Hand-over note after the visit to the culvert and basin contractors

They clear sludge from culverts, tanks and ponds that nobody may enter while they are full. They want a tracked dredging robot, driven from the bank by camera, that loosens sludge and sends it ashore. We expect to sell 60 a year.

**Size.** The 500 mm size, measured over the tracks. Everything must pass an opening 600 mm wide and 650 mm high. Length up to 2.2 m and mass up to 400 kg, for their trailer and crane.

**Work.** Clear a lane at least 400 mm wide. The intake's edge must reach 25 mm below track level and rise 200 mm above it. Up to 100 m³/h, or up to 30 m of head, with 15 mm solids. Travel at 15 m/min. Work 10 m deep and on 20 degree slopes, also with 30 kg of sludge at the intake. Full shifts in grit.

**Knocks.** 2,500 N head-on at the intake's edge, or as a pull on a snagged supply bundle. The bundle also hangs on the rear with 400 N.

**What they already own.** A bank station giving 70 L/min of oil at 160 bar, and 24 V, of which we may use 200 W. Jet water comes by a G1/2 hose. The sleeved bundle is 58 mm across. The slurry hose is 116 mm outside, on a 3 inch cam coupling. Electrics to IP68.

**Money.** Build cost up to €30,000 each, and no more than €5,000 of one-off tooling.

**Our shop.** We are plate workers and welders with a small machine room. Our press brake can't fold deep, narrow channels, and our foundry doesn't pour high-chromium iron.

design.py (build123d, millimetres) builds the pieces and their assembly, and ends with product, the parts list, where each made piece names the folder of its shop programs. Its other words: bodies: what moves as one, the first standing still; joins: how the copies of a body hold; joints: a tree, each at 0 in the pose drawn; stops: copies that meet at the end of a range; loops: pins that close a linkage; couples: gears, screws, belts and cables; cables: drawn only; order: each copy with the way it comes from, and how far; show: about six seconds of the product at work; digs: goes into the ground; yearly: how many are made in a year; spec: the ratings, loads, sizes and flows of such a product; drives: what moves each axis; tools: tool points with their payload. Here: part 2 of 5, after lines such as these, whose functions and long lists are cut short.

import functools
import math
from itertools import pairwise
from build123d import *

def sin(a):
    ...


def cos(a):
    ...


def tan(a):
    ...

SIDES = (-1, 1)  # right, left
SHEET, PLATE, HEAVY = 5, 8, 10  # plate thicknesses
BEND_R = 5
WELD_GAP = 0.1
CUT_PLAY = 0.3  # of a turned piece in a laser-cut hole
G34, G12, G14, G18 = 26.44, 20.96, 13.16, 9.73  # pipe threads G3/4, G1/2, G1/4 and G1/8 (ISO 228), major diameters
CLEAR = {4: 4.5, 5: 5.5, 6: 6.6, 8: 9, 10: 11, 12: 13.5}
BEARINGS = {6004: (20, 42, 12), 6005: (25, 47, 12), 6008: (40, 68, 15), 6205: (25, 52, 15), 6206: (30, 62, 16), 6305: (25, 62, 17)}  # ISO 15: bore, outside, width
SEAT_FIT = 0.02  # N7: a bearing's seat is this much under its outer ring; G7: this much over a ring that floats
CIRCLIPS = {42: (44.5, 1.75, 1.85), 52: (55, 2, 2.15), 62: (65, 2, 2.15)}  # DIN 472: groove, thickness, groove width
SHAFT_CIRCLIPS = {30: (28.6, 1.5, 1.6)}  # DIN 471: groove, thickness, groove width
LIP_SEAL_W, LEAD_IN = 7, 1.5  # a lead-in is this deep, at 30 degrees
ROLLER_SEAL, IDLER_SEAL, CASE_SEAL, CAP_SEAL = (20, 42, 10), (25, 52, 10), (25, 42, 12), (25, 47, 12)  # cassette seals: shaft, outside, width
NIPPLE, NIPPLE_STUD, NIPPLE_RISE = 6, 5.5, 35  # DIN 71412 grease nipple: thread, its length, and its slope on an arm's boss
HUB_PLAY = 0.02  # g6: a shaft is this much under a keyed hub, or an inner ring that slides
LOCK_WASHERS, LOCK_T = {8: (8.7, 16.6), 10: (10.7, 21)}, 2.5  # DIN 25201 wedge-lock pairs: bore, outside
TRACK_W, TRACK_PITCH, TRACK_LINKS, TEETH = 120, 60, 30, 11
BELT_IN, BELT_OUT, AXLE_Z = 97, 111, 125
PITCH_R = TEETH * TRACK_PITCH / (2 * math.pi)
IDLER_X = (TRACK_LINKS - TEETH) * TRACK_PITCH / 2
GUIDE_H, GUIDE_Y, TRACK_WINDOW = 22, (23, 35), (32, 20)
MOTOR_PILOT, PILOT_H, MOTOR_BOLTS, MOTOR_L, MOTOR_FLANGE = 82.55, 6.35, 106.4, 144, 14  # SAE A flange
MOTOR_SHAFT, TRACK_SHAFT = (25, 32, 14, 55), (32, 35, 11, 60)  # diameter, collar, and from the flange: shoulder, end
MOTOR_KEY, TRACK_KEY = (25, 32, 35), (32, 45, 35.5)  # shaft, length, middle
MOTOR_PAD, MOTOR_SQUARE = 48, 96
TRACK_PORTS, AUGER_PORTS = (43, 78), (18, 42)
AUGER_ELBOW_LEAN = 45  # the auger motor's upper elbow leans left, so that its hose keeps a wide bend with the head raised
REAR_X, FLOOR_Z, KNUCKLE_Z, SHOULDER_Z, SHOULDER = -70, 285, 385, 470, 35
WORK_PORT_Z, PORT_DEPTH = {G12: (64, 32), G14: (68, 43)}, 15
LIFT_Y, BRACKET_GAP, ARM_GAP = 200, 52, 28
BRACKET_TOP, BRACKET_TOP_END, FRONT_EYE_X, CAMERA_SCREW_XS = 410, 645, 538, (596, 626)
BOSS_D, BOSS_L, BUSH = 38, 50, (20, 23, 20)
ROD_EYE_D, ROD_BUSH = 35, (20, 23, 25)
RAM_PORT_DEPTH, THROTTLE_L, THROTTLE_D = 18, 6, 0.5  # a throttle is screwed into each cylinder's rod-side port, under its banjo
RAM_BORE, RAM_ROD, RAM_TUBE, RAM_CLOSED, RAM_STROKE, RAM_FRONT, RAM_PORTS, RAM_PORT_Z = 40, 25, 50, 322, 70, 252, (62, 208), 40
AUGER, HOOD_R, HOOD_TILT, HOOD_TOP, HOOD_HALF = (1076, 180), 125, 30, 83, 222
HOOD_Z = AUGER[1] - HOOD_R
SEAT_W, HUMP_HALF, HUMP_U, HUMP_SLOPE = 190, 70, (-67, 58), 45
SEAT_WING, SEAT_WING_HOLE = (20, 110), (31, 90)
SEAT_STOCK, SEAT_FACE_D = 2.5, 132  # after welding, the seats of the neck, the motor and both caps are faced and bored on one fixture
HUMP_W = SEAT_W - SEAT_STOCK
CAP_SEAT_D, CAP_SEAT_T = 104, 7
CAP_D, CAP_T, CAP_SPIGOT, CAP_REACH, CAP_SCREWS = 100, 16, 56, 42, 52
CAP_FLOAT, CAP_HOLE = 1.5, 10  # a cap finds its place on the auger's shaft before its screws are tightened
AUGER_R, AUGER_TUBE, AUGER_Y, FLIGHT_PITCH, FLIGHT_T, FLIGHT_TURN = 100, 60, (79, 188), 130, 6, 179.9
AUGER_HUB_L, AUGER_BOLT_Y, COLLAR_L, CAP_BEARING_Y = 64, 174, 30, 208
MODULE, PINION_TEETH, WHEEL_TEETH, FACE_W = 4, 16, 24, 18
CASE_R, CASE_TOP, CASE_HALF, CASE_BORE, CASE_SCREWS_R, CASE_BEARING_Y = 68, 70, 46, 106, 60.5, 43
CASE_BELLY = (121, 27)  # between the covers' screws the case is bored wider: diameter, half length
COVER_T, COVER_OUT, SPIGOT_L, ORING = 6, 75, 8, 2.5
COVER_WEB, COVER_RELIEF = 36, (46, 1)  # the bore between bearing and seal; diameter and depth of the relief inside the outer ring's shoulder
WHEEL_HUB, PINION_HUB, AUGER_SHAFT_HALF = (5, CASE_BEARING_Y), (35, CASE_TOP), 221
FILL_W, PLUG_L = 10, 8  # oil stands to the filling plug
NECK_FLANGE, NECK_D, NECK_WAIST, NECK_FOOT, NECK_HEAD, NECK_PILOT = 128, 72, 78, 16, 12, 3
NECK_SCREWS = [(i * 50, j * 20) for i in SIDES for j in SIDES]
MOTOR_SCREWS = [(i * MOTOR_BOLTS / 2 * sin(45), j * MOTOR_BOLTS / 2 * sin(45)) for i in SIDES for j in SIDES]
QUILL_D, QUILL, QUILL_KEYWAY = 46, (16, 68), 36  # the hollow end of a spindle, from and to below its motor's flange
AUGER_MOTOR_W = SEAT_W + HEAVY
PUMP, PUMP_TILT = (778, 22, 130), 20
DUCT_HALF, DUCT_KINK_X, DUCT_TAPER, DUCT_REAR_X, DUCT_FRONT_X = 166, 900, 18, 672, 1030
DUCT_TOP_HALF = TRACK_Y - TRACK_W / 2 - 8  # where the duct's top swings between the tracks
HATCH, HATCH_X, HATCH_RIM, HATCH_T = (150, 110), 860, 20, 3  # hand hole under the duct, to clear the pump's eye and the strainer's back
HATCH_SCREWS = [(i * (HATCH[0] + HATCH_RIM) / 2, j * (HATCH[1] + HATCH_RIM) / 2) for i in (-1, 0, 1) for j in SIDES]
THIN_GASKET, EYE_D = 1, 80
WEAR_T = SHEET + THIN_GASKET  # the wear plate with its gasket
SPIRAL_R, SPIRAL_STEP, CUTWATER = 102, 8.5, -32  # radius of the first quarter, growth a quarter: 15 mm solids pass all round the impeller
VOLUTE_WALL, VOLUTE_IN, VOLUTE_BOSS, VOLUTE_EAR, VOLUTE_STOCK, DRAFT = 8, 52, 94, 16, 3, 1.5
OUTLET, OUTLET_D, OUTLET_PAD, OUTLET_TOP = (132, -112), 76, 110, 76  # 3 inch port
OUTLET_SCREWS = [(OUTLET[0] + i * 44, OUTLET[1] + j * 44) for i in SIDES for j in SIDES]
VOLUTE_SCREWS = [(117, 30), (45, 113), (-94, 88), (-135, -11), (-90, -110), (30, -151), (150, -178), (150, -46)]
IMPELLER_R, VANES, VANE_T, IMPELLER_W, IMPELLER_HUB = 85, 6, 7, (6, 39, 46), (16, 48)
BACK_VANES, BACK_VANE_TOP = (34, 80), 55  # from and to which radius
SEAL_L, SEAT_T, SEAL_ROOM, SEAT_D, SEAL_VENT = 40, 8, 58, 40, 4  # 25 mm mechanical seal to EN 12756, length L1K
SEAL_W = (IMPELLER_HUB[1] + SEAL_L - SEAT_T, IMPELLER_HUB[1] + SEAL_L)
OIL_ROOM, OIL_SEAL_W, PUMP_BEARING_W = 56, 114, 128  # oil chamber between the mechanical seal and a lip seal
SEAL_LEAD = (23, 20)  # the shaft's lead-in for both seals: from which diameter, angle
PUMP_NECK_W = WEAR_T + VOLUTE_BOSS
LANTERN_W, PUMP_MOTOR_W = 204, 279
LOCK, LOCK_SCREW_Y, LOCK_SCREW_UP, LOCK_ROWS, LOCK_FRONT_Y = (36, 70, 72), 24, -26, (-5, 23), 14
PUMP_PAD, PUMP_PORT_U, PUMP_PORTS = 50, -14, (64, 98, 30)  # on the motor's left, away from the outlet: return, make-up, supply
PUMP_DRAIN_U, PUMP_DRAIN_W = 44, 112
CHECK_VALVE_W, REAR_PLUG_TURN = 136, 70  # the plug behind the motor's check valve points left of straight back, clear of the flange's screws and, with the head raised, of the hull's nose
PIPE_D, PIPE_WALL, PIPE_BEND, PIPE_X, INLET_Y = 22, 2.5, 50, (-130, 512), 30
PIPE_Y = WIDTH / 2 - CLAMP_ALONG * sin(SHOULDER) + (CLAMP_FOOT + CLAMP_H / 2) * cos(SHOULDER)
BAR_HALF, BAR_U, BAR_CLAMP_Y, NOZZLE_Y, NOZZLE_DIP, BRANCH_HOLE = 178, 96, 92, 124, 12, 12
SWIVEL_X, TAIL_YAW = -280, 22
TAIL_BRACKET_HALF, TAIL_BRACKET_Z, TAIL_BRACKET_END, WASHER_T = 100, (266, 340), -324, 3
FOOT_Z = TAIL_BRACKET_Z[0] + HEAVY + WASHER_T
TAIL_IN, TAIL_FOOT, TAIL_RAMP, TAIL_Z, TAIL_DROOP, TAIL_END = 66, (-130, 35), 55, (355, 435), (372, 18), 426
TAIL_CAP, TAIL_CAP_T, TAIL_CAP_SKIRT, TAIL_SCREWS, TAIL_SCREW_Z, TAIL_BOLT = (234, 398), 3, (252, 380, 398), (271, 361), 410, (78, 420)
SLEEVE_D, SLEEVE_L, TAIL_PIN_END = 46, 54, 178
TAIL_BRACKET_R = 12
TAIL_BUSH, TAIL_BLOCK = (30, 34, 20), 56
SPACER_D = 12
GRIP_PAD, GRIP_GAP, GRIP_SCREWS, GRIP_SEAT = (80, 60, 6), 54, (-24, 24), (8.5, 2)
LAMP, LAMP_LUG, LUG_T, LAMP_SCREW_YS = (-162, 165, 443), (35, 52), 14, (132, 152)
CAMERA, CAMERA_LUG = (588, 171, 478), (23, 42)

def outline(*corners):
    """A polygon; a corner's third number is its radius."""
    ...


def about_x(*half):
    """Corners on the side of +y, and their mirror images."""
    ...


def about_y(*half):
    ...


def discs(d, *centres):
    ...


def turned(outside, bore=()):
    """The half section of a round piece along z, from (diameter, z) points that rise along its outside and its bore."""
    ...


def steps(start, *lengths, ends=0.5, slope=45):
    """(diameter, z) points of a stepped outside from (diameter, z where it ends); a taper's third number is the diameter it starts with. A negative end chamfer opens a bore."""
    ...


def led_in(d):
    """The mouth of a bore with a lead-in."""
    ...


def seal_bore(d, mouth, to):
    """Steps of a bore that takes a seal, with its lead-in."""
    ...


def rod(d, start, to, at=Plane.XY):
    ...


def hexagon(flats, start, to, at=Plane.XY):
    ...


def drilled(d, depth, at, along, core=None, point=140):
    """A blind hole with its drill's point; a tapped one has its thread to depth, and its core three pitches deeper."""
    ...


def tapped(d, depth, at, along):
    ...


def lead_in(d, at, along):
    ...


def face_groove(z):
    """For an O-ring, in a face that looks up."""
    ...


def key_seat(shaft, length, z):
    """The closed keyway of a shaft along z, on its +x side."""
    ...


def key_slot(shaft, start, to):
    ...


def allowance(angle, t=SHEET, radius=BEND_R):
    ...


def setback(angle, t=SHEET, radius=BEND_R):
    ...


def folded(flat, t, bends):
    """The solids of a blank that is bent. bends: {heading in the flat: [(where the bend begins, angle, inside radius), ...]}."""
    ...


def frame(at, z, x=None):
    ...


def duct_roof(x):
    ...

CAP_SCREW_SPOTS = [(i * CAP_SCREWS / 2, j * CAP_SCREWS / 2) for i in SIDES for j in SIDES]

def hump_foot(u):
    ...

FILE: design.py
@functools.cache
def make_hump_gusset():
    inner = NECK_FLANGE / 2 + 2
    with BuildPart() as gusset:
        with BuildSketch():
            add(outline((inner, HOOD_R), (hump_foot(0), HOOD_R), (hump_foot(0), HOOD_R + 2), (HUMP_HALF, HUMP_W), (inner, HUMP_W)))
        extrude(amount=SHEET)
    return gusset.part


def motor_seat_outline():
    rear, front, half = HUMP_U[0] - SHEET, SEAT_FACE_D / 2 + 4, HUMP_HALF + 2
    return outline(*about_x((rear, half, 3), (SEAT_WING[0], half, 5), (*SEAT_WING, 3), (front, SEAT_WING[1], 3)))


def make_motor_seat():
    with BuildPart() as seat:
        with BuildSketch(Plane.XY.offset(-SEAT_STOCK)):
            add(motor_seat_outline())
            Circle(MOTOR_PILOT / 2, mode=Mode.SUBTRACT)
            add([discs(CLEAR[10], *MOTOR_SCREWS), discs(CLEAR[8], *about_x(SEAT_WING_HOLE))], mode=Mode.SUBTRACT)
        extrude(amount=HEAVY + 2 * SEAT_STOCK)
        add([rod(SEAT_FACE_D, z, z + SEAT_STOCK) for z in (-SEAT_STOCK, HEAVY)], mode=Mode.SUBTRACT)
        add(face_groove(HEAVY), mode=Mode.SUBTRACT)
    return seat.part


def duct_half(x):
    return DUCT_HALF - max(DUCT_KINK_X - x, 0) * tan(DUCT_TAPER)


def make_duct_floor():
    front, rear = AUGER[0] - math.sqrt(HOOD_R**2 - (HOOD_R - SHEET) ** 2), DUCT_REAR_X - 2 * SHEET
    with BuildPart() as floor:
        with BuildSketch():
            add(outline(*about_x((rear, duct_half(rear), 3), (DUCT_KINK_X, DUCT_HALF, 10), (front, DUCT_HALF))))
            with Locations((HATCH_X, 0)):
                RectangleRounded(*HATCH, 20, mode=Mode.SUBTRACT)
            add(discs(6, *[(HATCH_X + x, y) for x, y in HATCH_SCREWS]), mode=Mode.SUBTRACT)
        extrude(amount=SHEET)
    return floor.part


def make_duct_hatch():
    with BuildPart() as hatch:
        with BuildSketch():
            RectangleRounded(HATCH[0] + 2 * HATCH_RIM, HATCH[1] + 2 * HATCH_RIM, 10)
            add(discs(CLEAR[6], *HATCH_SCREWS), mode=Mode.SUBTRACT)
        extrude(amount=HATCH_T)
    return hatch.part


DUCT_BENDS = {0: [(-setback(DUCT_TAPER), DUCT_TAPER, BEND_R)]}


def duct_side_flat(hand):
    """x runs back from the kink; hand is 1 for the right side."""
    start, floor = -setback(DUCT_TAPER), HOOD_Z + SHEET
    end = start + allowance(DUCT_TAPER)
    rear, low = end + start + (DUCT_KINK_X - DUCT_REAR_X) / cos(DUCT_TAPER), duct_roof(DUCT_KINK_X + start)
    with BuildSketch() as flat:
        add(outline(*[(x, hand * z) for x, z in [(DUCT_KINK_X - DUCT_FRONT_X, floor), (rear, floor), (rear, duct_roof(DUCT_REAR_X)), (end, low), (start, low),
                                                 (start - 1, duct_roof(DUCT_KINK_X - start + 1)), (DUCT_KINK_X - DUCT_FRONT_X, duct_roof(DUCT_FRONT_X))]]))
        add(discs(2 * (HOOD_R + WELD_GAP), (DUCT_KINK_X - AUGER[0], hand * AUGER[1])), mode=Mode.SUBTRACT)
    return flat.sketch


def make_right_duct_side():
    with BuildPart() as side:
        add(folded(duct_side_flat(1), SHEET, DUCT_BENDS))
    return side.part


def make_left_duct_side():
    with BuildPart() as side:
        add(make_right_duct_side())
        mirror(about=Plane.XZ, mode=Mode.REPLACE)
    return side.part


DUCT_END_H = duct_roof(DUCT_REAR_X - SHEET) - HOOD_Z - SHEET


def make_duct_end():
    with BuildPart() as end:
        with BuildSketch():
            Rectangle(2 * duct_half(DUCT_REAR_X), DUCT_END_H, align=(Align.CENTER, Align.MIN))
        extrude(amount=SHEET)
    return end.part


def make_duct_top():
    dx, dz = AUGER[0] - PUMP[0], AUGER[1] - PUMP[2]
    front = dx * cos(PUMP_TILT) + dz * sin(PUMP_TILT) - math.sqrt(HOOD_R**2 - (dz * cos(PUMP_TILT) - dx * sin(PUMP_TILT) + PLATE) ** 2)
    with BuildPart() as top:
        with BuildSketch():
            add(outline(*about_x((-150, 45, 30), (-102, DUCT_TOP_HALF, 20), (-45, DUCT_TOP_HALF, 30), ((DUCT_KINK_X - PUMP[0]) / cos(PUMP_TILT) - 4, DUCT_HALF + 1, 10), (front, DUCT_HALF + 1))))
            with Locations((0, PUMP[1])):
                Circle(EYE_D / 2 + 5, mode=Mode.SUBTRACT)
            add(discs(8, *[(u, y + PUMP[1]) for u, y in VOLUTE_SCREWS]), mode=Mode.SUBTRACT)
        extrude(amount=PLATE)
    return top.part


# ---------------------------------------------------------------- auger and its drive

CASE_SCREWS = [(CASE_SCREWS_R * cos(60 * k), CASE_SCREWS_R * sin(60 * k)) for k in range(6)]
CASE_THREAD, NECK_THREAD = 12, 16
CASE_PLUGS = [((CASE_R, FILL_W, 0), (-1, 0, 0)), ((0, -CASE_R, 0), (0, 1, 0))]  # filling and level, drain: mouth, the way in
CASE_PLUG_DEPTH = 12
CASE_ROOM = steps(-CASE_HALF, (CASE_BORE, -CASE_BELLY[1]), CASE_BELLY, (CASE_BORE, CASE_HALF), ends=-1)


def make_gear_case():
    """The auger's shaft lies along z, the neck stands on +y."""
    with BuildPart() as case:
        with BuildSketch():
            Circle(CASE_R)
            add(outline(*about_y((CASE_R, 0), (CASE_R, CASE_TOP))))
        extrude(amount=CASE_HALF, both=True)
        revolve(turned(CASE_ROOM), Axis.Z, mode=Mode.SUBTRACT)
        add([rod(NECK_D, 0, CASE_TOP, Plane.ZX), lead_in(NECK_D, (0, CASE_TOP, 0), (0, -1, 0))], mode=Mode.SUBTRACT)
        add([rod(G18, -1, CASE_PLUG_DEPTH, Plane(at, z_dir=way)) for at, way in CASE_PLUGS], mode=Mode.SUBTRACT)
        add([tapped(6, CASE_THREAD, (x, y, s * CASE_HALF), (0, 0, -s)) for x, y in CASE_SCREWS for s in SIDES], mode=Mode.SUBTRACT)
        add([tapped(8, NECK_THREAD, (u, CASE_TOP, y), (0, -1, 0)) for u, y in NECK_SCREWS], mode=Mode.SUBTRACT)
    return case.part


def spigot(d, face):
    """Steps of a spigot under a flange's face, with the groove of its O-ring."""
    return (d - 0.05, face - 5.8), (d - 3.9, face - 2.4), (d - 0.05, face)


# A cover takes its bearing from inside and its seal from outside. Until the seal is in, a press tube of 33 mm reaches the inner ring through the web between them.
SEAT_6205, COVER_SHOULDER, COVER_SEAL_Y = BEARINGS[6205][1] - SEAT_FIT, CASE_BEARING_Y + BEARINGS[6205][2], COVER_OUT - 2 - CASE_SEAL[2]
COVER_LINES = (steps(CASE_HALF - SPIGOT_L, *spigot(CASE_BORE, CASE_HALF), (2 * CASE_R, CASE_HALF + COVER_T), (64, COVER_OUT)),
               [*steps(CASE_HALF - SPIGOT_L, (CASE_BORE - 11, CASE_BEARING_Y - 2), (SEAT_6205, COVER_SHOULDER), (COVER_RELIEF[0], COVER_SHOULDER + COVER_RELIEF[1]), (COVER_WEB, COVER_SEAL_Y), (CASE_SEAL[1], COVER_OUT), ends=-0.5)[:-2],
                (CASE_SEAL[1], COVER_OUT - LEAD_IN), (led_in(CASE_SEAL[1]), COVER_OUT)])


@functools.cache
def make_case_cover():
    with BuildPart() as cover:
        revolve(turned(*COVER_LINES), Axis.Z)
        add([rod(CLEAR[6], CASE_HALF, CASE_HALF + COVER_T, Plane((x, y, 0))) for x, y in CASE_SCREWS], mode=Mode.SUBTRACT)
    return cover.part


# Each spindle is located near its work, the pinion's by a 6305 and the pump's by a 6206, and runs in a 6008 that floats round its hollow end, into which the motor's shaft is keyed.
SEAT_6008, NECK_SHOULDER = BEARINGS[6008][1] + SEAT_FIT, 54


def upper_bearing(motor):
    return motor - QUILL[0] - BEARINGS[6008][2]


def neck_lines(foot, head, bearing, number, below, above):
    """below: the bore's steps under the locating bearing's seat; above: the bore's diameter over it."""
    _, outside, width = BEARINGS[number]
    groove, _, slot = CIRCLIPS[outside]
    seat, clip = outside - SEAT_FIT, bearing + width
    return (steps(foot - SPIGOT_L, *spigot(NECK_D, foot), (NECK_FLANGE, foot + NECK_FOOT), (NECK_WAIST, head - NECK_HEAD), (NECK_FLANGE, head), (MOTOR_PILOT - 0.05, head + NECK_PILOT)),
            steps(foot - SPIGOT_L, *below, (NECK_SHOULDER, bearing), (seat, clip), (groove, clip + slot), (seat, clip + 7), (above, head + NECK_PILOT), ends=-0.5))


AUGER_NECK = (CASE_TOP, SEAT_W, CASE_TOP, 6305, [], SEAT_6008)
PUMP_NECK = (PUMP_NECK_W, LANTERN_W, PUMP_BEARING_W, 6206, [(OIL_ROOM, OIL_SEAL_W - LEAD_IN), *seal_bore(47, OIL_SEAL_W - LEAD_IN, OIL_SEAL_W + LIP_SEAL_W), (42, OIL_SEAL_W + LIP_SEAL_W + 3)], 68)
OIL_PLUGS = [((s * NECK_FLANGE / 2, 0, PUMP_NECK_W + NECK_FOOT / 2), (-s, 0, 0)) for s in SIDES]  # drain, filling: mouth, the way in
OIL_PLUG_THREAD, OIL_WAY = 11, (6, 40)


def neck(foot, head, *bore):
    with BuildPart() as housing:
        revolve(turned(*neck_lines(foot, head, *bore)), Axis.Z)
        add([rod(CLEAR[8], foot, foot + NECK_FOOT, Plane((u, y, 0))) for u, y in NECK_SCREWS], mode=Mode.SUBTRACT)
        add([face_groove(head), *[rod(10, head - NECK_HEAD, head, Plane((u, y, 0))) for u, y in MOTOR_SCREWS]], mode=Mode.SUBTRACT)
    return housing.part


def make_auger_neck():
    return neck(*AUGER_NECK)


def make_pump_neck():
    with BuildPart() as housing:
        add(neck(*PUMP_NECK))
        add([hole for at, way in OIL_PLUGS for hole in (tapped(G18, OIL_PLUG_THREAD, at, way), drilled(*OIL_WAY, at, way))], mode=Mode.SUBTRACT)
    return housing.part


HUB_FITS = (20 - HUB_PLAY, 25 - HUB_PLAY)


def spindle_lines(hub, bearing, motor, bore, number, seals):
    """seals: the steps between the hub and the locating bearing. The keyway in the hollow end runs out into a groove."""
    mouth, end = motor - QUILL[0], motor - QUILL[0] - QUILL_KEYWAY
    seat, _, width = BEARINGS[number]
    return (steps(hub[0] + 1, (bore - HUB_PLAY, hub[1]), *seals, (seat, bearing + width), (seat + 7, motor - QUILL[1]), (QUILL_D, upper_bearing(motor)), (BEARINGS[6008][0], mouth), ends=1),
            [(0, hub[0] + 1), (0, end - 8), (24, end - 8), (24, end - 6), (33, end - 6), (33, end), (25, end), (25, mouth - 0.5), (26, mouth)])


def hub_key(hub, bearing, motor, bore, *_):
    """Shaft diameter, length and middle."""
    return bore, 25, (hub[0] + hub[1] + 1) / 2


# The pump's seals slide up a taper onto 25 mm. Its bearing has a 30 mm bore, and passes their tracks without touching them.
PUMP_CLIP_W = PUMP_BEARING_W - SHAFT_CIRCLIPS[30][2]
SEAL_TRACKS = [(25, IMPELLER_HUB[1] + round((25 - SEAL_LEAD[0]) / 2 / tan(SEAL_LEAD[1]), 1), SEAL_LEAD[0]), (25, PUMP_CLIP_W - 4), (30, PUMP_CLIP_W - 3, 28), (30, PUMP_CLIP_W), (SHAFT_CIRCLIPS[30][0], PUMP_BEARING_W)]
PINION_SHAFT, PUMP_SHAFT, SPINDLE_THREAD = (PINION_HUB, CASE_TOP, AUGER_MOTOR_W, 25, 6305, []), (IMPELLER_HUB, PUMP_BEARING_W, PUMP_MOTOR_W, 20, 6206, SEAL_TRACKS), 18


def spindle(sizes):
    hub, _, motor, *_ = sizes
    with BuildPart() as shaft:
        revolve(turned(*spindle_lines(*sizes)), Axis.Z)
        add([key_seat(*hub_key(*sizes)), key_slot(25, motor - QUILL[0] - QUILL_KEYWAY, motor - QUILL[0])], mode=Mode.SUBTRACT)
        add(tapped(8, SPINDLE_THREAD, (0, 0, hub[0] + 1), (0, 0, 1)), mode=Mode.SUBTRACT)
    return shaft.part


def make_pinion_shaft():
    return spindle(PINION_SHAFT)


def make_pump_shaft():
    return spindle(PUMP_SHAFT)


END_WASHER_T = 4
END_WASHER_LINES = steps(0, (32, END_WASHER_T)), [(CLEAR[8], 0), (CLEAR[8], END_WASHER_T)]


@functools.cache
def make_end_washer():
    with BuildPart() as washer:
        revolve(turned(*END_WASHER_LINES), Axis.Z)
    return washer.part


# One ground shaft runs through all four bearings; the welded halves of the auger slide onto it.
# A key drives each half: jammed, at 200 N m, its flank bears 111 MPa. The cross bolt is loose in its holes, and only keeps the half in its place.
AUGER_SHAFT = steps(-AUGER_SHAFT_HALF, (HUB_FITS[1], -COVER_OUT), (25, -CASE_BEARING_Y), (31, WHEEL_HUB[0]), (25, COVER_OUT), (HUB_FITS[1], AUGER_SHAFT_HALF), ends=1.5)
AUGER_HUB_Y = AUGER_Y[0] - 2
WHEEL_KEY, AUGER_KEYS = (25, 32, sum(WHEEL_HUB) / 2), [(25, 56, s * (AUGER_HUB_Y + AUGER_HUB_L / 2)) for s in SIDES]
CROSS_HOLE = CLEAR[8]


def cross_hole(z):
    return rod(CROSS_HOLE, -AUGER_TUBE, AUGER_TUBE, Plane((0, 0, z), z_dir=(0, 1, 0)))


def make_auger_shaft():
    with BuildPart() as shaft:
        revolve(turned(AUGER_SHAFT), Axis.Z)
        add([*[key_seat(*key) for key in (WHEEL_KEY, *AUGER_KEYS)], *[cross_hole(s * AUGER_BOLT_Y) for s in SIDES]], mode=Mode.SUBTRACT)
    return shaft.part


@functools.cache
def make_auger_tube():
    with BuildPart() as tube:
        with BuildSketch(Plane.XY.offset(AUGER_Y[0])):
            Circle(AUGER_TUBE / 2)
            Circle(AUGER_TUBE / 2 - SHEET, mode=Mode.SUBTRACT)
        extrude(amount=AUGER_Y[1] - AUGER_Y[0])
        add(cross_hole(AUGER_BOLT_Y), mode=Mode.SUBTRACT)
    return tube.part


PLUG_D = AUGER_TUBE - 2 * SHEET - CUT_PLAY
AUGER_HUB_LINES = steps(AUGER_HUB_Y, (PLUG_D, AUGER_HUB_Y + 14), (42, AUGER_HUB_Y + AUGER_HUB_L - 8), (PLUG_D, AUGER_HUB_Y + AUGER_HUB_L), ends=1), steps(AUGER_HUB_Y, (25, AUGER_HUB_Y + AUGER_HUB_L), ends=-1)
COLLAR_Y = AUGER_Y[1] + 2
COLLAR_LINES = steps(COLLAR_Y - COLLAR_L, (PLUG_D, COLLAR_Y), ends=1), steps(COLLAR_Y - COLLAR_L, (25, COLLAR_Y), ends=-1)


@functools.cache
def make_auger_hub():
    with BuildPart() as hub:
        revolve(turned(*AUGER_HUB_LINES), Axis.Z)
        add(key_slot(25, AUGER_HUB_Y, AUGER_HUB_Y + AUGER_HUB_L), mode=Mode.SUBTRACT)
    return hub.part


@functools.cache
def make_auger_collar():
    with BuildPart() as collar:
        revolve(turned(*COLLAR_LINES), Axis.Z)
        add(cross_hole(AUGER_BOLT_Y), mode=Mode.SUBTRACT)
    return collar.part


def helicoid(inner, outer, start, to, left):
    hand = -1 if left else 1
    rims = [Edge.make_helix(FLIGHT_PITCH, FLIGHT_PITCH * (to - start) / 360, r, (0, 0, FLIGHT_PITCH * start / 360), lefthand=left).rotate(Axis.Z, hand * start) for r in (inner, outer)]
    return Face.make_surface_from_curves(*rims)


def flight(left):
    """Half a turn."""
    with BuildPart() as blade:
        thicken(helicoid(AUGER_TUBE / 2 - 2, AUGER_R + 2, -8, FLIGHT_TURN + 8, left), FLIGHT_T, normal_override=(0, 0, 1))
        revolve(turned([(2 * AUGER_R, z) for z in (-10, FLIGHT_PITCH)], [(AUGER_TUBE + 2 * WELD_GAP, z) for z in (-10, FLIGHT_PITCH)]), Axis((0, 0, 0), (0, 0, -1 if left else 1)), FLIGHT_TURN, mode=Mode.INTERSECT)
    return blade.part


@functools.cache
def make_right_hand_flight():
    return flight(False)


@functools.cache
def make_left_hand_flight():
    return flight(True)


CAP_Y = HOOD_HALF + SHEET + CAP_SEAT_T
CAP_FLOOR = CAP_BEARING_Y + BEARINGS[6005][2] - CAP_Y
CAP_LINES = ([(CAP_SPIGOT - 2, -CAP_REACH), (CAP_SPIGOT, 1 - CAP_REACH), (CAP_SPIGOT, 0), (CAP_D, 0), (CAP_D, CAP_T - 2), (CAP_D - 4, CAP_T)],
             [(led_in(CAP_SEAL[1]), -CAP_REACH), *[(BEARINGS[6005][1] - SEAT_FIT, z) for z in (LEAD_IN - CAP_REACH, CAP_FLOOR)], (38, CAP_FLOOR), (38, CAP_T - SHEET), (0, CAP_T - SHEET), (0, CAP_T)])
CAP_COUNTERBORE = (15, 8)


@functools.cache
def make_bearing_cap():
    with BuildPart() as cap:
        revolve(turned(*CAP_LINES), Axis.Z)
        with Locations(*[(x, y, CAP_T) for x, y in CAP_SCREW_SPOTS]):
            CounterBoreHole(CAP_HOLE / 2, CAP_COUNTERBORE[0] / 2, CAP_COUNTERBORE[1], CAP_T)
    return cap.part


# ---------------------------------------------------------------- pump

def spiral(wall):
    """The volute's room in plan, or its outside: three quarters of a spiral and the throat to the outlet."""
    r, step, lobe = SPIRAL_R + wall, SPIRAL_STEP, OUTLET_D / 2 + wall
    start = CUTWATER + 0.6 * wall
    tongue = Vector(r * cos(start), r * sin(start))
    with BuildSketch() as plan:
        with BuildLine():
            CenterArc((0, 0), r, start, 90 - start)
            CenterArc((0, -step), r + step, 90, 90)
            last = CenterArc((step, -step), r + 2 * step, 180, 90)
            turn = CenterArc(OUTLET, lobe, -90, 160)
            Line(last @ 1, turn @ 0)
            Line(turn @ 1, tongue)
        make_face()
        for corner, radius in ((last @ 1, 60), (turn @ 0, 30), (turn @ 1, 30), (tongue, 4)):
            fillet(plan.vertices().sort_by_distance(corner)[0], radius)
    return plan.sketch


def volute_ear(spot):
    """It points at the shaft or at the outlet, whichever has the nearer wall."""
    inward = Vector(OUTLET if math.dist(spot, OUTLET) - OUTLET_D / 2 < math.hypot(*spot) - SPIRAL_R else (0, 0)) - Vector(spot)
    with BuildSketch() as ear:
        SlotCenterPoint(Vector(spot) + inward.normalized() * 12, spot, 24)
    return ear.sketch


def volute_foot():
    with BuildSketch() as foot:
        add(spiral(VOLUTE_WALL))
        with Locations(OUTLET):
            RectangleRounded(OUTLET_PAD - 10, OUTLET_PAD - 10, 12)
        add([volute_ear(spot) for spot in VOLUTE_SCREWS])
        add(discs(CLEAR[8], *VOLUTE_SCREWS), mode=Mode.SUBTRACT)
    return foot.sketch


def make_wear_plate():
    with BuildPart() as plate:
        with BuildSketch():
            add(volute_foot())
            Circle(EYE_D / 2, mode=Mode.SUBTRACT)
        extrude(amount=SHEET)
    return plate.part


def make_volute_gasket():
    with BuildPart() as gasket:
        with BuildSketch():
            add(volute_foot())
            add(spiral(0), mode=Mode.SUBTRACT)
        extrude(amount=THIN_GASKET)
    return gasket.part


def outlet_flange():
    with BuildSketch() as flange:
        RectangleRounded(OUTLET_PAD - 4, OUTLET_PAD - 4, 10)
        Circle(OUTLET_D / 2, mode=Mode.SUBTRACT)
        add(discs(CLEAR[8], *[(u - OUTLET[0], y - OUTLET[1]) for u, y in OUTLET_SCREWS]), mode=Mode.SUBTRACT)
    return flange.sketch


def make_outlet_gasket():
    with BuildPart() as gasket:
        extrude(outlet_flange(), amount=THIN_GASKET)
    return gasket.part


def drafted(plan, start, to, edge=0):
    with BuildPart() as lump:
        extrude(Pos(0, 0, start) * plan, amount=to - start)
        draft(lump.faces().filter_by(lambda f: abs(f.normal_at().Z) < 0.1), Plane.XY.offset(start), DRAFT)
        if edge:
            fillet(lump.edges().group_by(Axis.Z)[-1], edge)
    return lump.part


def volute_outside(stock=0):
    """Stock lies on the faces that are milled."""
    with BuildSketch() as pad:
        with Locations(OUTLET):
            RectangleRounded(OUTLET_PAD, OUTLET_PAD, 12)
    with BuildPart() as casting:
        add(drafted(spiral(VOLUTE_WALL - 0.5), -VOLUTE_STOCK, VOLUTE_IN + VOLUTE_WALL + 2, 20))
        add(drafted(pad.sketch, -VOLUTE_STOCK, OUTLET_TOP + stock))
        add(drafted(discs(NECK_FLANGE + 4, (0, 0)), VOLUTE_IN, VOLUTE_BOSS + stock))
        add([drafted(volute_ear(spot), -VOLUTE_STOCK, VOLUTE_EAR + 2) for spot in VOLUTE_SCREWS])
    return casting.part


def volute_core():
    with BuildPart() as core:
        add(drafted(spiral(0), -VOLUTE_STOCK, VOLUTE_IN, 9))
        add(drafted(discs(OUTLET_D - 4, OUTLET), VOLUTE_IN - 10, OUTLET_TOP + 20))
        add(drafted(discs(SEAL_ROOM - 5, (0, 0)), VOLUTE_IN - 1, SEAL_W[0] - WEAR_T - 3))
    return core.part


OUTLET_THREAD, SPOT_FACE = 15, 16
VENT_Z = SEAL_W[0] - WEAR_T - SEAL_VENT / 2 - 0.5

def make_volute():
    seat, back = (w - WEAR_T for w in SEAL_W)
    with BuildPart() as volute:
        add(volute_outside())
        add(volute_core(), mode=Mode.SUBTRACT)
        split(bisect_by=Plane.XY, keep=Keep.TOP)
        add([rod(SEAL_ROOM, VOLUTE_IN - 1, seat), rod(SEAT_D, seat, back), rod(30, back, VOLUTE_BOSS), rod(NECK_D, VOLUTE_BOSS - SPIGOT_L - 0.5, VOLUTE_BOSS)], mode=Mode.SUBTRACT)
        add([lead_in(SEAT_D, (0, 0, seat), (0, 0, 1)), lead_in(NECK_D, (0, 0, VOLUTE_BOSS), (0, 0, -1))], mode=Mode.SUBTRACT)
        add(rod(SEAL_VENT, 0, NECK_FLANGE / 2 + 4, Plane((0, 0, VENT_Z), z_dir=(1, 0, 0))), mode=Mode.SUBTRACT)  # lets the air out of the seal's room, at its highest point
        add([tapped(8, NECK_THREAD, (u, y, VOLUTE_BOSS), (0, 0, -1)) for u, y in NECK_SCREWS], mode=Mode.SUBTRACT)
        add([tapped(8, OUTLET_THREAD, (u, y, OUTLET_TOP), (0, 0, -1)) for u, y in OUTLET_SCREWS], mode=Mode.SUBTRACT)
        add([rod(d, z, VOLUTE_EAR + 2, Plane((u, y, 0))) for u, y in VOLUTE_SCREWS for d, z in ((CLEAR[8], 0), (SPOT_FACE, VOLUTE_EAR))], mode=Mode.SUBTRACT)
    return volute.part


IMPELLER_HUB_D, SEAL_FOOT_D = 44, 52


def impeller_casting(stock=0):
    """Semi-open, six vanes that are swept back."""
    tips, shroud, back = IMPELLER_W
    with BuildSketch() as vane:
        SlotArc(Edge.make_three_point_arc((43, 0), (61 * cos(42), 61 * sin(42)), ((IMPELLER_R - 6.5) * cos(74), (IMPELLER_R - 6.5) * sin(74))), VANE_T + 1)
    with BuildSketch() as back_vane, Locations((sum(BACK_VANES) / 2, 0)):
        SlotOverall(BACK_VANES[1] - BACK_VANES[0], VANE_T)
    under = Plane((0, 0, shroud), x_dir=(1, 0, 0), z_dir=(0, 0, -1))
    blade, rib = drafted(vane.sketch, 0, shroud - tips + stock), drafted(back_vane.sketch, back, BACK_VANE_TOP + stock)
    with BuildPart() as casting:
        revolve(turned([(2 * IMPELLER_R + 2 * stock, shroud), (2 * IMPELLER_R + 1.6 * stock, back)]), Axis.Z)
        add([under * drafted(discs(IMPELLER_HUB_D, (0, 0)), 0, shroud - IMPELLER_HUB[0] + stock), drafted(discs(SEAL_FOOT_D, (0, 0)), back, IMPELLER_HUB[1] + stock)])
        add([under * Rot(0, 0, k * 360 / VANES) * blade for k in range(VANES)] + [Rot(0, 0, k * 360 / VANES) * rib for k in range(VANES)])
        fillet([edge for root in casting.faces().filter_by(Plane.XY).filter_by_position(Axis.Z, shroud, back) for wire in root.inner_wires() for edge in wire.edges()], 1.8)
    return casting.part


IMPELLER_BORE = steps(IMPELLER_HUB[0], (20, IMPELLER_HUB[1]), ends=-0.5)


def make_impeller():
    with BuildPart() as impeller:
        add(impeller_casting())
        revolve(turned(IMPELLER_BORE), Axis.Z, mode=Mode.SUBTRACT)
        add(key_slot(20, *IMPELLER_HUB), mode=Mode.SUBTRACT)
    return impeller.part


LANTERN_H, LANTERN_RECESS = PUMP_MOTOR_W - LANTERN_W, 7


def make_lantern():
    with BuildPart() as lantern:
        with BuildSketch():
            Rectangle(MOTOR_SQUARE, MOTOR_SQUARE)
            Circle(SEAT_6008 / 2, mode=Mode.SUBTRACT)
            add(discs(CLEAR[10], *MOTOR_SCREWS), mode=Mode.SUBTRACT)
        extrude(amount=LANTERN_H)
        add([rod(MOTOR_PILOT, z, z + LANTERN_RECESS) for z in (0, LANTERN_H - LANTERN_RECESS)], mode=Mode.SUBTRACT)
        add([lead_in(MOTOR_PILOT, (0, 0, 0), (0, 0, 1)), lead_in(SEAT_6008, (0, 0, LANTERN_RECESS), (0, 0, 1)), face_groove(LANTERN_H)], mode=Mode.SUBTRACT)
        add([tapped(6, 12, (MOTOR_SQUARE / 2, s * LOCK_SCREW_Y, LANTERN_H / 2 + LOCK_SCREW_UP), (-1, 0, 0)) for s in SIDES], mode=Mode.SUBTRACT)
    return lantern.part


# ---------------------------------------------------------------- water jets

def make_water_pipe():
    rear, front = PIPE_X
    with BuildPart() as pipe:
        with BuildLine() as path:
            FilletPolyline((front, -PIPE_Y), (rear, -PIPE_Y), (rear, PIPE_Y), (front, PIPE_Y), radius=PIPE_BEND)
        with BuildSketch(Plane((front, -PIPE_Y, 0), z_dir=(-1, 0, 0))):
            Circle(PIPE_D / 2)
            Circle(PIPE_D / 2 - PIPE_WALL, mode=Mode.SUBTRACT)
        sweep(path=path.line)
        add(rod(BRANCH_HOLE, 0, PIPE_D, Plane((rear, INLET_Y, 0))), mode=Mode.SUBTRACT)
    return pipe.part


def make_spray_bar():
    with BuildPart() as bar:
        with BuildSketch():
            Circle(PIPE_D / 2)
            Circle(PIPE_D / 2 - PIPE_WALL, mode=Mode.SUBTRACT)
        extrude(amount=BAR_HALF, both=True)
        add([rod(BRANCH_HOLE, 0, PIPE_D, Plane((0, 0, s * NOZZLE_Y), z_dir=(1, 0, 0))) for s in SIDES], mode=Mode.SUBTRACT)
    return bar.part


BRANCH = [(BRANCH_HOLE - 1, -3), (BRANCH_HOLE - 0.2, -2.6), (BRANCH_HOLE - 0.2, 0)]  # the spigot of a branch, in the pipe's wall
NOZZLE_LINES = [*BRANCH, (17, 0), (17, 28), (13, 32), (13, 38), (7, 52)], [(7, -3), (7, 30), (3, 30.7), (3, 52)]
INLET_LINES = [*BRANCH, (24, 0), (24, 8), (18, 8), (18, 12), (G12, 12), (G12, 22.5), (18, 24)], [(8.5, -3), (8.5, 24)]  # G1/2 for the water hose


@functools.cache
def make_nozzle():
    with BuildPart() as nozzle:
        revolve(turned(*NOZZLE_LINES), Axis.Z)
    return nozzle.part


def make_water_inlet():
    with BuildPart() as inlet:
        revolve(turned(*INLET_LINES), Axis.Z)
    return inlet.part


# ---------------------------------------------------------------- tail and lamp brackets

TAIL_BRACKET_BENDS = {way: [(TAIL_BRACKET_HALF - setback(90, HEAVY, TAIL_BRACKET_R), 90, TAIL_BRACKET_R)] for way in (90, 270)}


def tail_bracket_flat():
    root = TAIL_BRACKET_HALF - setback(90, HEAVY, TAIL_BRACKET_R) + allowance(90, HEAVY, TAIL_BRACKET_R)
    edge = root + TAIL_BRACKET_Z[1] - TAIL_BRACKET_Z[0] - setback(90, HEAVY, TAIL_BRACKET_R)
    with BuildSketch() as flat:
        add(outline(*about_x((TAIL_BRACKET_END, root + 22, 15), (TAIL_BRACKET_END + 24, edge, 15), (REAR_X, edge))))
        add(discs(SLEEVE_D - 6 + CUT_PLAY, (SWIVEL_X, 0)), mode=Mode.SUBTRACT)
        with Locations((REAR_X - 60, 0)):  # drain
            RectangleRounded(60, 90, 10, mode=Mode.SUBTRACT)
    return flat.sketch


def make_tail_bracket():
    with BuildPart() as bracket:
        add(folded(tail_bracket_flat(), HEAVY, TAIL_BRACKET_BENDS))
    return bracket.part


SLEEVE_LINES = steps(-SLEEVE_L, (SLEEVE_D, 0), (SLEEVE_D - 6, HEAVY - 0.5)), steps(-SLEEVE_L, (TAIL_BUSH[1], HEAVY - 0.5), ends=-0.5)
SLEEVE_NIPPLE = frame((-SLEEVE_D / 2, 0, (HEAVY - SLEEVE_L) / 2), (-1, 0, 0))
TAIL_CLIP, TAIL_CLIP_Z = SHAFT_CIRCLIPS[TAIL_BUSH[0]], TAIL_BRACKET_Z[0] - SLEEVE_L - WASHER_T - 0.3
TAIL_PIN_D, BLOCK_TOP = TAIL_BUSH[0] - 0.05, FOOT_Z + SHEET + HEAVY
TAIL_PIN = steps(TAIL_PIN_END, (20, TAIL_CLIP_Z - 5), (TAIL_PIN_D, TAIL_CLIP_Z - TAIL_CLIP[2]), (TAIL_CLIP[0], TAIL_CLIP_Z), (TAIL_PIN_D, BLOCK_TOP), (40, BLOCK_TOP + 6), ends=1.5)  # DIN 471 groove
THRUST_WASHER_LINES = [(53, 0), (53, WASHER_T)], [(TAIL_BUSH[0] + 0.5, z) for z in (0, WASHER_T)]


def make_tail_sleeve():
    with BuildPart() as sleeve:
        revolve(turned(*SLEEVE_LINES), Axis.Z)
        add(rod(NIPPLE, -SLEEVE_D / 2, 1, Plane(SLEEVE_NIPPLE)), mode=Mode.SUBTRACT)
    return sleeve.part


def make_tail_pin():
    with BuildPart() as swivel:
        revolve(turned(TAIL_PIN), Axis.Z)
    return swivel.part


@functools.cache
def make_thrust_washer():
    with BuildPart() as washer:
        revolve(turned(*THRUST_WASHER_LINES), Axis.Z)
    return washer.part


TAIL_KNEE = TAIL_FOOT[1] + (TAIL_Z[0] - FOOT_Z) / tan(TAIL_RAMP)
TAIL_TIP = TAIL_END - 8


@functools.cache
def make_tail_side():
    toe, heel = TAIL_FOOT
    with BuildPart() as side:
        with BuildSketch():
            add(outline((toe, FOOT_Z, 12), (heel, FOOT_Z, 10), (TAIL_KNEE, TAIL_Z[0], 25), (TAIL_DROOP[0], TAIL_Z[0], 40), (TAIL_TIP, TAIL_Z[0] - (TAIL_TIP - TAIL_DROOP[0]) * tan(TAIL_DROOP[1]), 3),
                        (TAIL_END + 2, TAIL_Z[1] - 8, 8), (TAIL_CAP[1], TAIL_Z[1], 40), (36, TAIL_Z[1], 35), (-15, 335, 25), (toe, 335, 8)))
            add(discs(5, *[(s, TAIL_SCREW_Z) for s in TAIL_SCREWS]), mode=Mode.SUBTRACT)
            add(discs(CLEAR[8], TAIL_BOLT), mode=Mode.SUBTRACT)
        extrude(amount=SHEET)
    return side.part


def tail_floor_bends():
    first = TAIL_FOOT[1] - setback(TAIL_RAMP)
    second = first + allowance(TAIL_RAMP) + (TAIL_Z[0] - FOOT_Z) / sin(TAIL_RAMP) - setback(TAIL_RAMP) - setback(TAIL_RAMP, 0)
    third = second + allowance(TAIL_RAMP) + TAIL_DROOP[0] - TAIL_KNEE - setback(TAIL_RAMP, 0) - setback(TAIL_DROOP[1], 0)
    return {0: [(first, TAIL_RAMP, BEND_R), (second, -TAIL_RAMP, BEND_R), (third, -TAIL_DROOP[1], BEND_R)]}


def tail_floor_flat():
    with BuildSketch() as flat:
        add(outline(*about_x((TAIL_FOOT[0] + 12, TAIL_IN / 2), (tail_floor_bends()[0][-1][0] + TAIL_TIP - TAIL_DROOP[0] - 2, TAIL_IN / 2))))
        Circle((TAIL_BUSH[0] + CUT_PLAY) / 2, mode=Mode.SUBTRACT)
        middle = tail_floor_bends()[0][-1][0] + setback(TAIL_DROOP[1], 0) + TAIL_CAP_MID - TAIL_DROOP[0]
        add(discs(8, *[(middle + s, 0) for s in GRIP_SCREWS]), mode=Mode.SUBTRACT)
    return flat.sketch


def make_tail_floor():
    with BuildPart() as floor:
        add(folded(tail_floor_flat(), SHEET, tail_floor_bends()))
    return floor.part


def make_tail_block():
    """Leads the pin's moment into the tail's sides."""
    with BuildPart() as block:
        with BuildSketch():
            Rectangle(TAIL_BLOCK, TAIL_IN)
            Circle((TAIL_BUSH[0] + CUT_PLAY) / 2, mode=Mode.SUBTRACT)
        extrude(amount=HEAVY)
    return block.part


TAIL_CAP_HALF, TAIL_CAP_LONG, TAIL_CAP_MID = TAIL_IN / 2 + SHEET, (TAIL_CAP[1] - TAIL_CAP[0]) / 2, sum(TAIL_CAP) / 2
TAIL_CAP_BENDS = {**{way: [(TAIL_CAP_LONG, -35, TAIL_CAP_T)] for way in (0, 180)}, **{way: [(TAIL_CAP_HALF - TAIL_CAP_T, 90, TAIL_CAP_T)] for way in (90, 270)}}
TAIL_CAP_Z = TAIL_Z[1] + 2 * TAIL_CAP_T


def tail_cap_flat():
    """Drawn upside down: the skirts fold up, the lips down."""
    def across(z):
        return TAIL_CAP_HALF - TAIL_CAP_T + allowance(90, TAIL_CAP_T, TAIL_CAP_T) + TAIL_Z[1] - z

    start, to, hem = TAIL_CAP_SKIRT
    with BuildSketch() as flat:
        RectangleRounded(2 * (TAIL_CAP_LONG + 17), 2 * (TAIL_CAP_HALF - TAIL_CAP_T - 3), 2)
        RectangleRounded(to - start, 2 * across(hem), 5)
        with GridLocations(TAIL_SCREWS[1] - TAIL_SCREWS[0] - 14, 1, 2, 1):
            SlotOverall(18, 6, mode=Mode.SUBTRACT)
        add(discs(CLEAR[5], *about_x(*[(s - TAIL_CAP_MID, across(TAIL_SCREW_Z)) for s in TAIL_SCREWS])), mode=Mode.SUBTRACT)
    return flat.sketch


def make_tail_cap():
    with BuildPart() as cap:
        add(folded(tail_cap_flat(), TAIL_CAP_T, TAIL_CAP_BENDS))
    return cap.part


@functools.cache
def make_grip_pad():
    """One on the saddle, one under the tail's cap: they grip the umbilical, so that its fittings carry no pull."""
    with BuildPart() as pad:
        with BuildSketch():
            RectangleRounded(*GRIP_PAD[:2], 5)
        extrude(amount=GRIP_PAD[2])
    return pad.part


UPPER_PAD_Z = TAIL_CAP_Z - TAIL_CAP_T - GRIP_PAD[2]
SADDLE_Z = UPPER_PAD_Z - GRIP_GAP - GRIP_PAD[2] - SHEET


def make_grip_saddle():
    """Lies on the tail's floor while the cap is bolted on. Two screws then lift it: 7 mm as drawn, 16 mm at most."""
    with BuildPart() as saddle:
        with BuildSketch():
            RectangleRounded(*GRIP_PAD[:2], 5)
        extrude(amount=SHEET)
        add([rod(GRIP_SEAT[0], 0, GRIP_SEAT[1], Plane((s, 0, 0))) for s in GRIP_SCREWS], mode=Mode.SUBTRACT)
    return saddle.part


def make_tail_spacer():
    with BuildPart() as spacer:
        with BuildSketch():
            Circle(SPACER_D / 2)
            Circle(CLEAR[8] / 2, mode=Mode.SUBTRACT)
        extrude(amount=TAIL_IN / 2, both=True)
    return spacer.part


ANGLE_R = 8
ANGLE_BENDS = {0: [(-setback(90, SHEET, ANGLE_R), 90, ANGLE_R)]}
LAMP_ARM_Y, CAMERA_ARM_Y = LAMP[1] + LUG_T / 2 + SHEET, CAMERA[1] + LUG_T / 2


def up_the_leg(height):
    return allowance(90, SHEET, ANGLE_R) - 2 * setback(90, SHEET, ANGLE_R) + height


def lamp_bracket_flat():
    lug = up_the_leg(REAR_X - LAMP[0] + LAMP_LUG[0])
    with BuildSketch() as flat:
        add(outline(*about_x((LAMP_SCREW_YS[0] - LAMP_ARM_Y - 10, 20, 4), (25, 20), (lug + 11, 11, 9))))
        add(discs(CLEAR[6], *[(y - LAMP_ARM_Y, 0) for y in LAMP_SCREW_YS]), mode=Mode.SUBTRACT)
        add(discs(CLEAR[8], (lug, 0)), mode=Mode.SUBTRACT)
    return flat.sketch


@functools.cache
def make_lamp_bracket():
    with BuildPart() as bracket:
        add(folded(lamp_bracket_flat(), SHEET, ANGLE_BENDS))
    return bracket.part


def camera_bracket_flat():
    lug, half = up_the_leg(CAMERA[2] - CAMERA_LUG[1] - BRACKET_TOP), (CAMERA_SCREW_XS[1] - CAMERA_SCREW_XS[0]) / 2
    with BuildSketch() as flat:
        add(outline(*about_x((CAMERA_ARM_Y - LIFT_Y - 12, half + 10, 4), (lug + 12, half + 10, 10))))
        add(discs(CLEAR[6], *about_x((CAMERA_ARM_Y - LIFT_Y, half))), mode=Mode.SUBTRACT)
        add(discs(CLEAR[8], (lug, 0)), mode=Mode.SUBTRACT)
    return flat.sketch


def make_camera_bracket():
    with BuildPart() as bracket:
        add(folded(camera_bracket_flat(), SHEET, ANGLE_BENDS))
    return bracket.part


# ---------------------------------------------------------------- bought units

def along_track(s):
    """A place on the track's pitch line, s from the sprocket's rear: x runs with the track, y points out of the loop."""
    quarter = math.pi * PITCH_R / 2
    s = (s + quarter) % (TRACK_LINKS * TRACK_PITCH)
    half, s = divmod(s, TRACK_LINKS * TRACK_PITCH / 2)
    turn = math.degrees(min(s, 2 * quarter) / PITCH_R)
    return Pos(IDLER_X * half, 0) * Rot(0, 0, 180 - 180 * half - turn) * Pos(max(s - 2 * quarter, 0), PITCH_R)


@functools.cache
def make_track():
    """In the plane of its loop, the sprocket's axis at the origin; steel bars lie in the rubber between the windows."""
    inner, outer, tread = BELT_IN - PITCH_R, BELT_OUT - PITCH_R, AXLE_Z - PITCH_R
    links = [k * TRACK_PITCH for k in range(TRACK_LINKS)]
    with BuildPart() as guide:
        with BuildSketch(Plane.XY.offset(GUIDE_Y[0])):
            add(outline(*about_y((15, inner + 2), (6, inner - GUIDE_H, 3))))
        extrude(amount=GUIDE_Y[1] - GUIDE_Y[0])
    with BuildPart() as lug:
        for z, lead in ((TRACK_WINDOW[1] / 2 + 1, 8), (TRACK_W / 2, -4)):
            with BuildSketch(Plane.XY.offset(z)), Locations((lead, 0)):
                add(outline(*about_y((17, outer - 5), (5.6, tread + 1))))
        loft(ruled=True)
    with BuildPart() as track:
        with BuildSketch(), Locations((IDLER_X / 2, 0)):
            SlotCenterToCenter(IDLER_X, 2 * BELT_OUT)
            SlotCenterToCenter(IDLER_X, 2 * BELT_IN, mode=Mode.SUBTRACT)
        extrude(amount=TRACK_W / 2, both=True)
        add([along_track(s) * Box(TRACK_WINDOW[0], 40, TRACK_WINDOW[1], mode=Mode.PRIVATE) for s in links], mode=Mode.SUBTRACT)
        add([along_track(s + TRACK_PITCH / 2) * Rot(0, turn, 0) * guide.part for s in links for turn in (0, 180)])
        add([along_track(s + TRACK_PITCH / 2) * lug.part for s in links] + [along_track(s) * mirror(lug.part, Plane.XY, mode=Mode.PRIVATE) for s in links])
        with BuildSketch(), Locations((IDLER_X / 2, 0)):
            SlotCenterToCenter(IDLER_X, 2 * AXLE_Z)
        extrude(amount=TRACK_W, both=True, mode=Mode.INTERSECT)
    return track.part


def motor_body(lengths, bolts, bolt_circle):
    """A hydraulic motor without its flange and ports: the flange's face is z = 0, the shaft points to +z."""
    end = lengths[0][0]
    with BuildPart() as body:
        revolve(turned(steps(end, *lengths[1:], (MOTOR_PILOT - 0.1, PILOT_H), ends=1)), Axis.Z)
        add([hexagon(13, end - 8, end, Plane((bolt_circle / 2 * cos(360 * k / bolts), bolt_circle / 2 * sin(360 * k / bolts), 0))) for k in range(bolts)])
        add(hexagon(17, end - 5, end))
    return body.part


ORBITAL = [(8 - MOTOR_L,), (90, -118), (88, -117), (90, -84), (78, -82), (82, 0)]


def shaft_room(shaft=MOTOR_SHAFT):
    return rod(shaft[1], -40, PILOT_H) + rod(shaft[1] + 4, -40, -36)


@functools.cache
def make_track_motor():
    with BuildPart() as motor:
        add(motor_body(ORBITAL, 7, 68))
        with BuildSketch():
            add(outline((0, 56, 45), (MOTOR_BOLTS / 2 + 24, 0, 13), (0, -56, 45), (-MOTOR_BOLTS / 2 - 24, 0, 13)))
        extrude(amount=-MOTOR_FLANGE)
        with Locations((MOTOR_PAD / 2, 0, -sum(TRACK_PORTS) / 2)):
            Box(MOTOR_PAD, 36, 58)
        add([rod(CLEAR[12], -MOTOR_FLANGE, 0, Plane((s * MOTOR_BOLTS / 2, 0, 0))) for s in SIDES], mode=Mode.SUBTRACT)
        add([shaft_room(TRACK_SHAFT), *[rod(G14, -PORT_DEPTH, 0, Plane((MOTOR_PAD, 0, -z), z_dir=(1, 0, 0))) for z in TRACK_PORTS]], mode=Mode.SUBTRACT)
    return motor.part


def square_flange():
    with BuildPart() as flange:
        with BuildSketch():
            RectangleRounded(MOTOR_SQUARE, MOTOR_SQUARE, 9)
            add(discs(CLEAR[10], *MOTOR_SCREWS), mode=Mode.SUBTRACT)
        extrude(amount=-MOTOR_FLANGE)
    return flange.part


def head_room(length):
    """Flutes for the heads of a square flange's screws."""
    return [rod(17, -length, -MOTOR_FLANGE, Plane((x, y, 0))) for x, y in MOTOR_SCREWS]


AUGER_MOTOR_PORTS = [frame((-MOTOR_PAD, s * AUGER_PORTS[0], -AUGER_PORTS[1]), (-1, 0, 0), x) for s, x in ((1, (0, -sin(AUGER_ELBOW_LEAN), -cos(AUGER_ELBOW_LEAN))), (-1, (0, -1, 0)))]
PUMP_MOTOR_PORTS = [frame((PUMP_PORT_U, -PUMP_PAD, -z), (0, -1, 0), (1, 0, 0)) for z in PUMP_PORTS]
PUMP_DRAIN_PORT = frame((PUMP_DRAIN_U, 0, -PUMP_DRAIN_W), (1, 0, 0), (0, 0, 1))
CHECK_VALVE, REAR_PLUG = (Plane((0, 0, -CHECK_VALVE_W), x_dir=(0, 0, 1), z_dir=(cos(turn), sin(turn), 0)) for turn in (0, 180 + REAR_PLUG_TURN))


def make_auger_motor():
    with BuildPart() as motor:
        add([motor_body(ORBITAL, 7, 68), square_flange()])
        with Locations((-MOTOR_PAD / 2, 0, -AUGER_PORTS[1])):
            Box(MOTOR_PAD, 66, 40)
        add([shaft_room(), *head_room(70), *[rod(G12, -PORT_DEPTH, 0, Plane(port)) for port in AUGER_MOTOR_PORTS]], mode=Mode.SUBTRACT)
    return motor.part


def make_pump_motor():
    with BuildPart() as motor:
        add([motor_body([(-150,), (88, -122), (82, -120), (86, -100), (80, 0)], 4, 62), square_flange()])
        add([rod(22, -30, 0, Plane(PUMP_DRAIN_PORT)), *[rod(32, -30, 0, Plane(port)) for port in PUMP_MOTOR_PORTS]])
        add([rod(24, 0, 46, CHECK_VALVE), hexagon(19, 46, 54, CHECK_VALVE), hexagon(19, -172, -150, Plane((-8, -6, 0)))])  # check valve, bleeder
        add([hexagon(19, -166, -150, Plane((16, 16, 0))), rod(24, 0, 46, REAR_PLUG), hexagon(19, 46, 54, REAR_PLUG)])  # plugs
        add([shaft_room(), *head_room(115), rod(G14, -PORT_DEPTH, 0, Plane(PUMP_DRAIN_PORT)), *[rod(G12, -PORT_DEPTH, 0, Plane(port)) for port in PUMP_MOTOR_PORTS]], mode=Mode.SUBTRACT)
    return motor.part


@functools.cache
def make_motor_shaft(sizes=MOTOR_SHAFT, key=MOTOR_KEY):
    d, collar, shoulder, end = sizes
    with BuildPart() as shaft:
        revolve(turned(steps(-39.8, (collar + 3, -36.2), (collar - 0.1, shoulder), (d - HUB_PLAY, end))), Axis.Z)
        add([key_seat(*key), tapped(8, 18, (0, 0, end), (0, 0, -1))], mode=Mode.SUBTRACT)
    return shaft.part


ACROSS, ALONG = Plane.ZX, Plane.YZ
RAM_PISTON = 40
ROD_EYE = Plane((RAM_CLOSED, 0, 0))


@functools.cache
def make_ram_barrel():
    with BuildPart() as barrel:
        revolve(ALONG * turned([(RAM_TUBE - 8, 26), (RAM_TUBE, 30), (RAM_TUBE, RAM_FRONT - 12), (RAM_TUBE - 2, RAM_FRONT - 11), (RAM_TUBE, RAM_FRONT - 10), (RAM_TUBE, RAM_FRONT - 2), (RAM_TUBE - 4, RAM_FRONT)]), Axis.X)
        add([rod(BOSS_D, -BOSS_L / 2, BOSS_L / 2, ACROSS), rod(30, 0, 27, ALONG), *[rod(26, 0, RAM_PORT_Z, Plane((x, 0, 0))) for x in RAM_PORTS]])
        add([Solid.make_cone(18, 12.5, 15, Plane((x, 0, 15))) for x in RAM_PORTS])  # the ports' welds
        add([rod(BUSH[1], -30, 30, ACROSS), rod(NIPPLE, 0, BOSS_D), rod(RAM_BORE, RAM_PORTS[0] + 4, RAM_PORTS[0] + 6 + RAM_STROKE + RAM_PISTON, ALONG), rod(RAM_ROD + 0.1, RAM_PORTS[0] + 5, RAM_FRONT, ALONG),
             *[rod(G14, RAM_PORT_Z - RAM_PORT_DEPTH, RAM_PORT_Z, Plane((x, 0, 0))) for x in RAM_PORTS]], mode=Mode.SUBTRACT)
    return barrel.part


@functools.cache
def make_ram_rod():
    eye, back = Plane((RAM_CLOSED, 0, 0), z_dir=(0, 1, 0)), RAM_PORTS[0] + 5
    with BuildPart() as ram:
        add([rod(RAM_BORE - 0.1, back, back + RAM_PISTON, ALONG), rod(RAM_ROD, back, RAM_CLOSED, ALONG), rod(ROD_EYE_D, 1 - ARM_GAP / 2, ARM_GAP / 2 - 1, eye)])
        add([rod(ROD_BUSH[1], -20, 20, eye), rod(NIPPLE, 0, ROD_EYE_D, ROD_EYE)], mode=Mode.SUBTRACT)
    return ram.part


@functools.cache
def make_rod_bush():
    with BuildPart() as bush:
        add(make_ring(*ROD_BUSH))
        add(rod(4, 0, ROD_BUSH[1], Plane((0, 0, ROD_BUSH[2] / 2), z_dir=(1, 0, 0))), mode=Mode.SUBTRACT)  # for the grease
    return bush.part


@functools.cache
def make_port_throttle():
    with BuildPart() as throttle:
        revolve(turned(steps(-THROTTLE_L, (G14, 0)), [(8, -THROTTLE_L), (8, -4), (THROTTLE_D, -4), (THROTTLE_D, 0)]), Axis.Z)
        add(hexagon(6, -3, 0), mode=Mode.SUBTRACT)
    return throttle.part


@functools.cache
def make_grease_nipple():
    with BuildPart() as nipple:
        revolve(turned([(NIPPLE - 1.2, -NIPPLE_STUD), (NIPPLE, 0.6 - NIPPLE_STUD), (NIPPLE, 3), (4.9, 4.4), (4.9, 5.8), (6.5, 6.8), (6.5, 7.9), (3.2, 10.5)]), Axis.Z)
        add(hexagon(7, 0, 3))
        add(rod(2.5, -NIPPLE_STUD, 3), mode=Mode.SUBTRACT)
    return nipple.part


def bevel_gear(teeth, mate, bore, hub, hub_d):
    """Straight bevel gear, 20 degrees, its apex at the origin."""
    cone, reach = math.degrees(math.atan2(teeth, mate)), MODULE * math.hypot(teeth, mate) / 2
    back, inner, deep = reach * tan(cone), 1 - FACE_W / reach, 1.25 * MODULE

    def flank(height):
        r, base = back + height, back * cos(20)
        roll = math.acos(min(base / r, 1))
        half = (math.pi * MODULE / 2 - 0.25) / (2 * back) + tan(20) - math.radians(20) - math.tan(roll) + roll
        return r * math.cos(half) - back, r * math.sin(half)

    def on_cone(distance, height):
        return distance * sin(cone) + height * cos(cone), distance * cos(cone) - height * sin(cone)

    points = [flank(h) for h in (-deep - 1, -0.7 * MODULE, -0.3 * MODULE, 0.1 * MODULE, 0.5 * MODULE, 0.95 * MODULE)]
    with BuildPart() as tooth:
        for size in (1, inner):
            r, z = on_cone(reach * size, 0)
            with BuildSketch(Plane((r, 0, z), x_dir=(cos(cone), 0, -sin(cone)), z_dir=(sin(cone), 0, cos(cone)))):
                add(outline(*about_x(*[(x * size, y * size) for x, y in points])))
        loft(ruled=True)
    toe, heel = on_cone(reach * inner - 0.6, -deep * inner), on_cone(reach + 0.6, -deep)
    with BuildPart() as gear:
        revolve(turned([(hub_d - 6, hub[0]), (hub_d - 6, max(toe[1], hub[0] + 0.1)), (2 * toe[0], max(toe[1], hub[0] + 0.1)), (2 * heel[0], heel[1]), (2 * heel[0] - 8, heel[1] + 3),
                        (hub_d, heel[1] + 3), (hub_d, hub[1] - 1), (32, hub[1] - 1), (32, hub[1])], [(bore, hub[0]), (bore, hub[1])]), Axis.Z)
        add([Rot(0, 0, 360 * (k + 0.5 * (teeth > mate)) / teeth) * tooth.part for k in range(teeth)])
        add(key_slot(bore, *hub), mode=Mode.SUBTRACT)
    return gear.part


def make_bevel_pinion():
    return bevel_gear(PINION_TEETH, WHEEL_TEETH, 25, PINION_HUB, 42)


def make_bevel_wheel():
    return bevel_gear(WHEEL_TEETH, PINION_TEETH, 25, WHEEL_HUB, 46)


@functools.cache
def make_ring(bore, outside, height):
    with BuildPart() as band:
        revolve(turned([(outside, 0), (outside, height)], [(bore, 0), (bore, height)]), Axis.Z)
    return band.part


@functools.cache
def make_lock_washer(d):
    return make_ring(*LOCK_WASHERS[d], LOCK_T)


@functools.cache
def make_inner_ring(number):
    d, outside, width = BEARINGS[number]
    with BuildPart() as race:
        revolve(turned([(d + 0.32 * (outside - d), z) for z in (0, width)], steps(0, (d, width), ends=-0.6)), Axis.Z)
    return race.part


@functools.cache
def make_outer_ring(number):
    d, outside, width = BEARINGS[number]
    with BuildPart() as race:
        revolve(turned(steps(0, (outside, width), ends=0.6), [(d + 0.32 * (outside - d) + 0.2, z) for z in (0, width)]), Axis.Z)
    return race.part
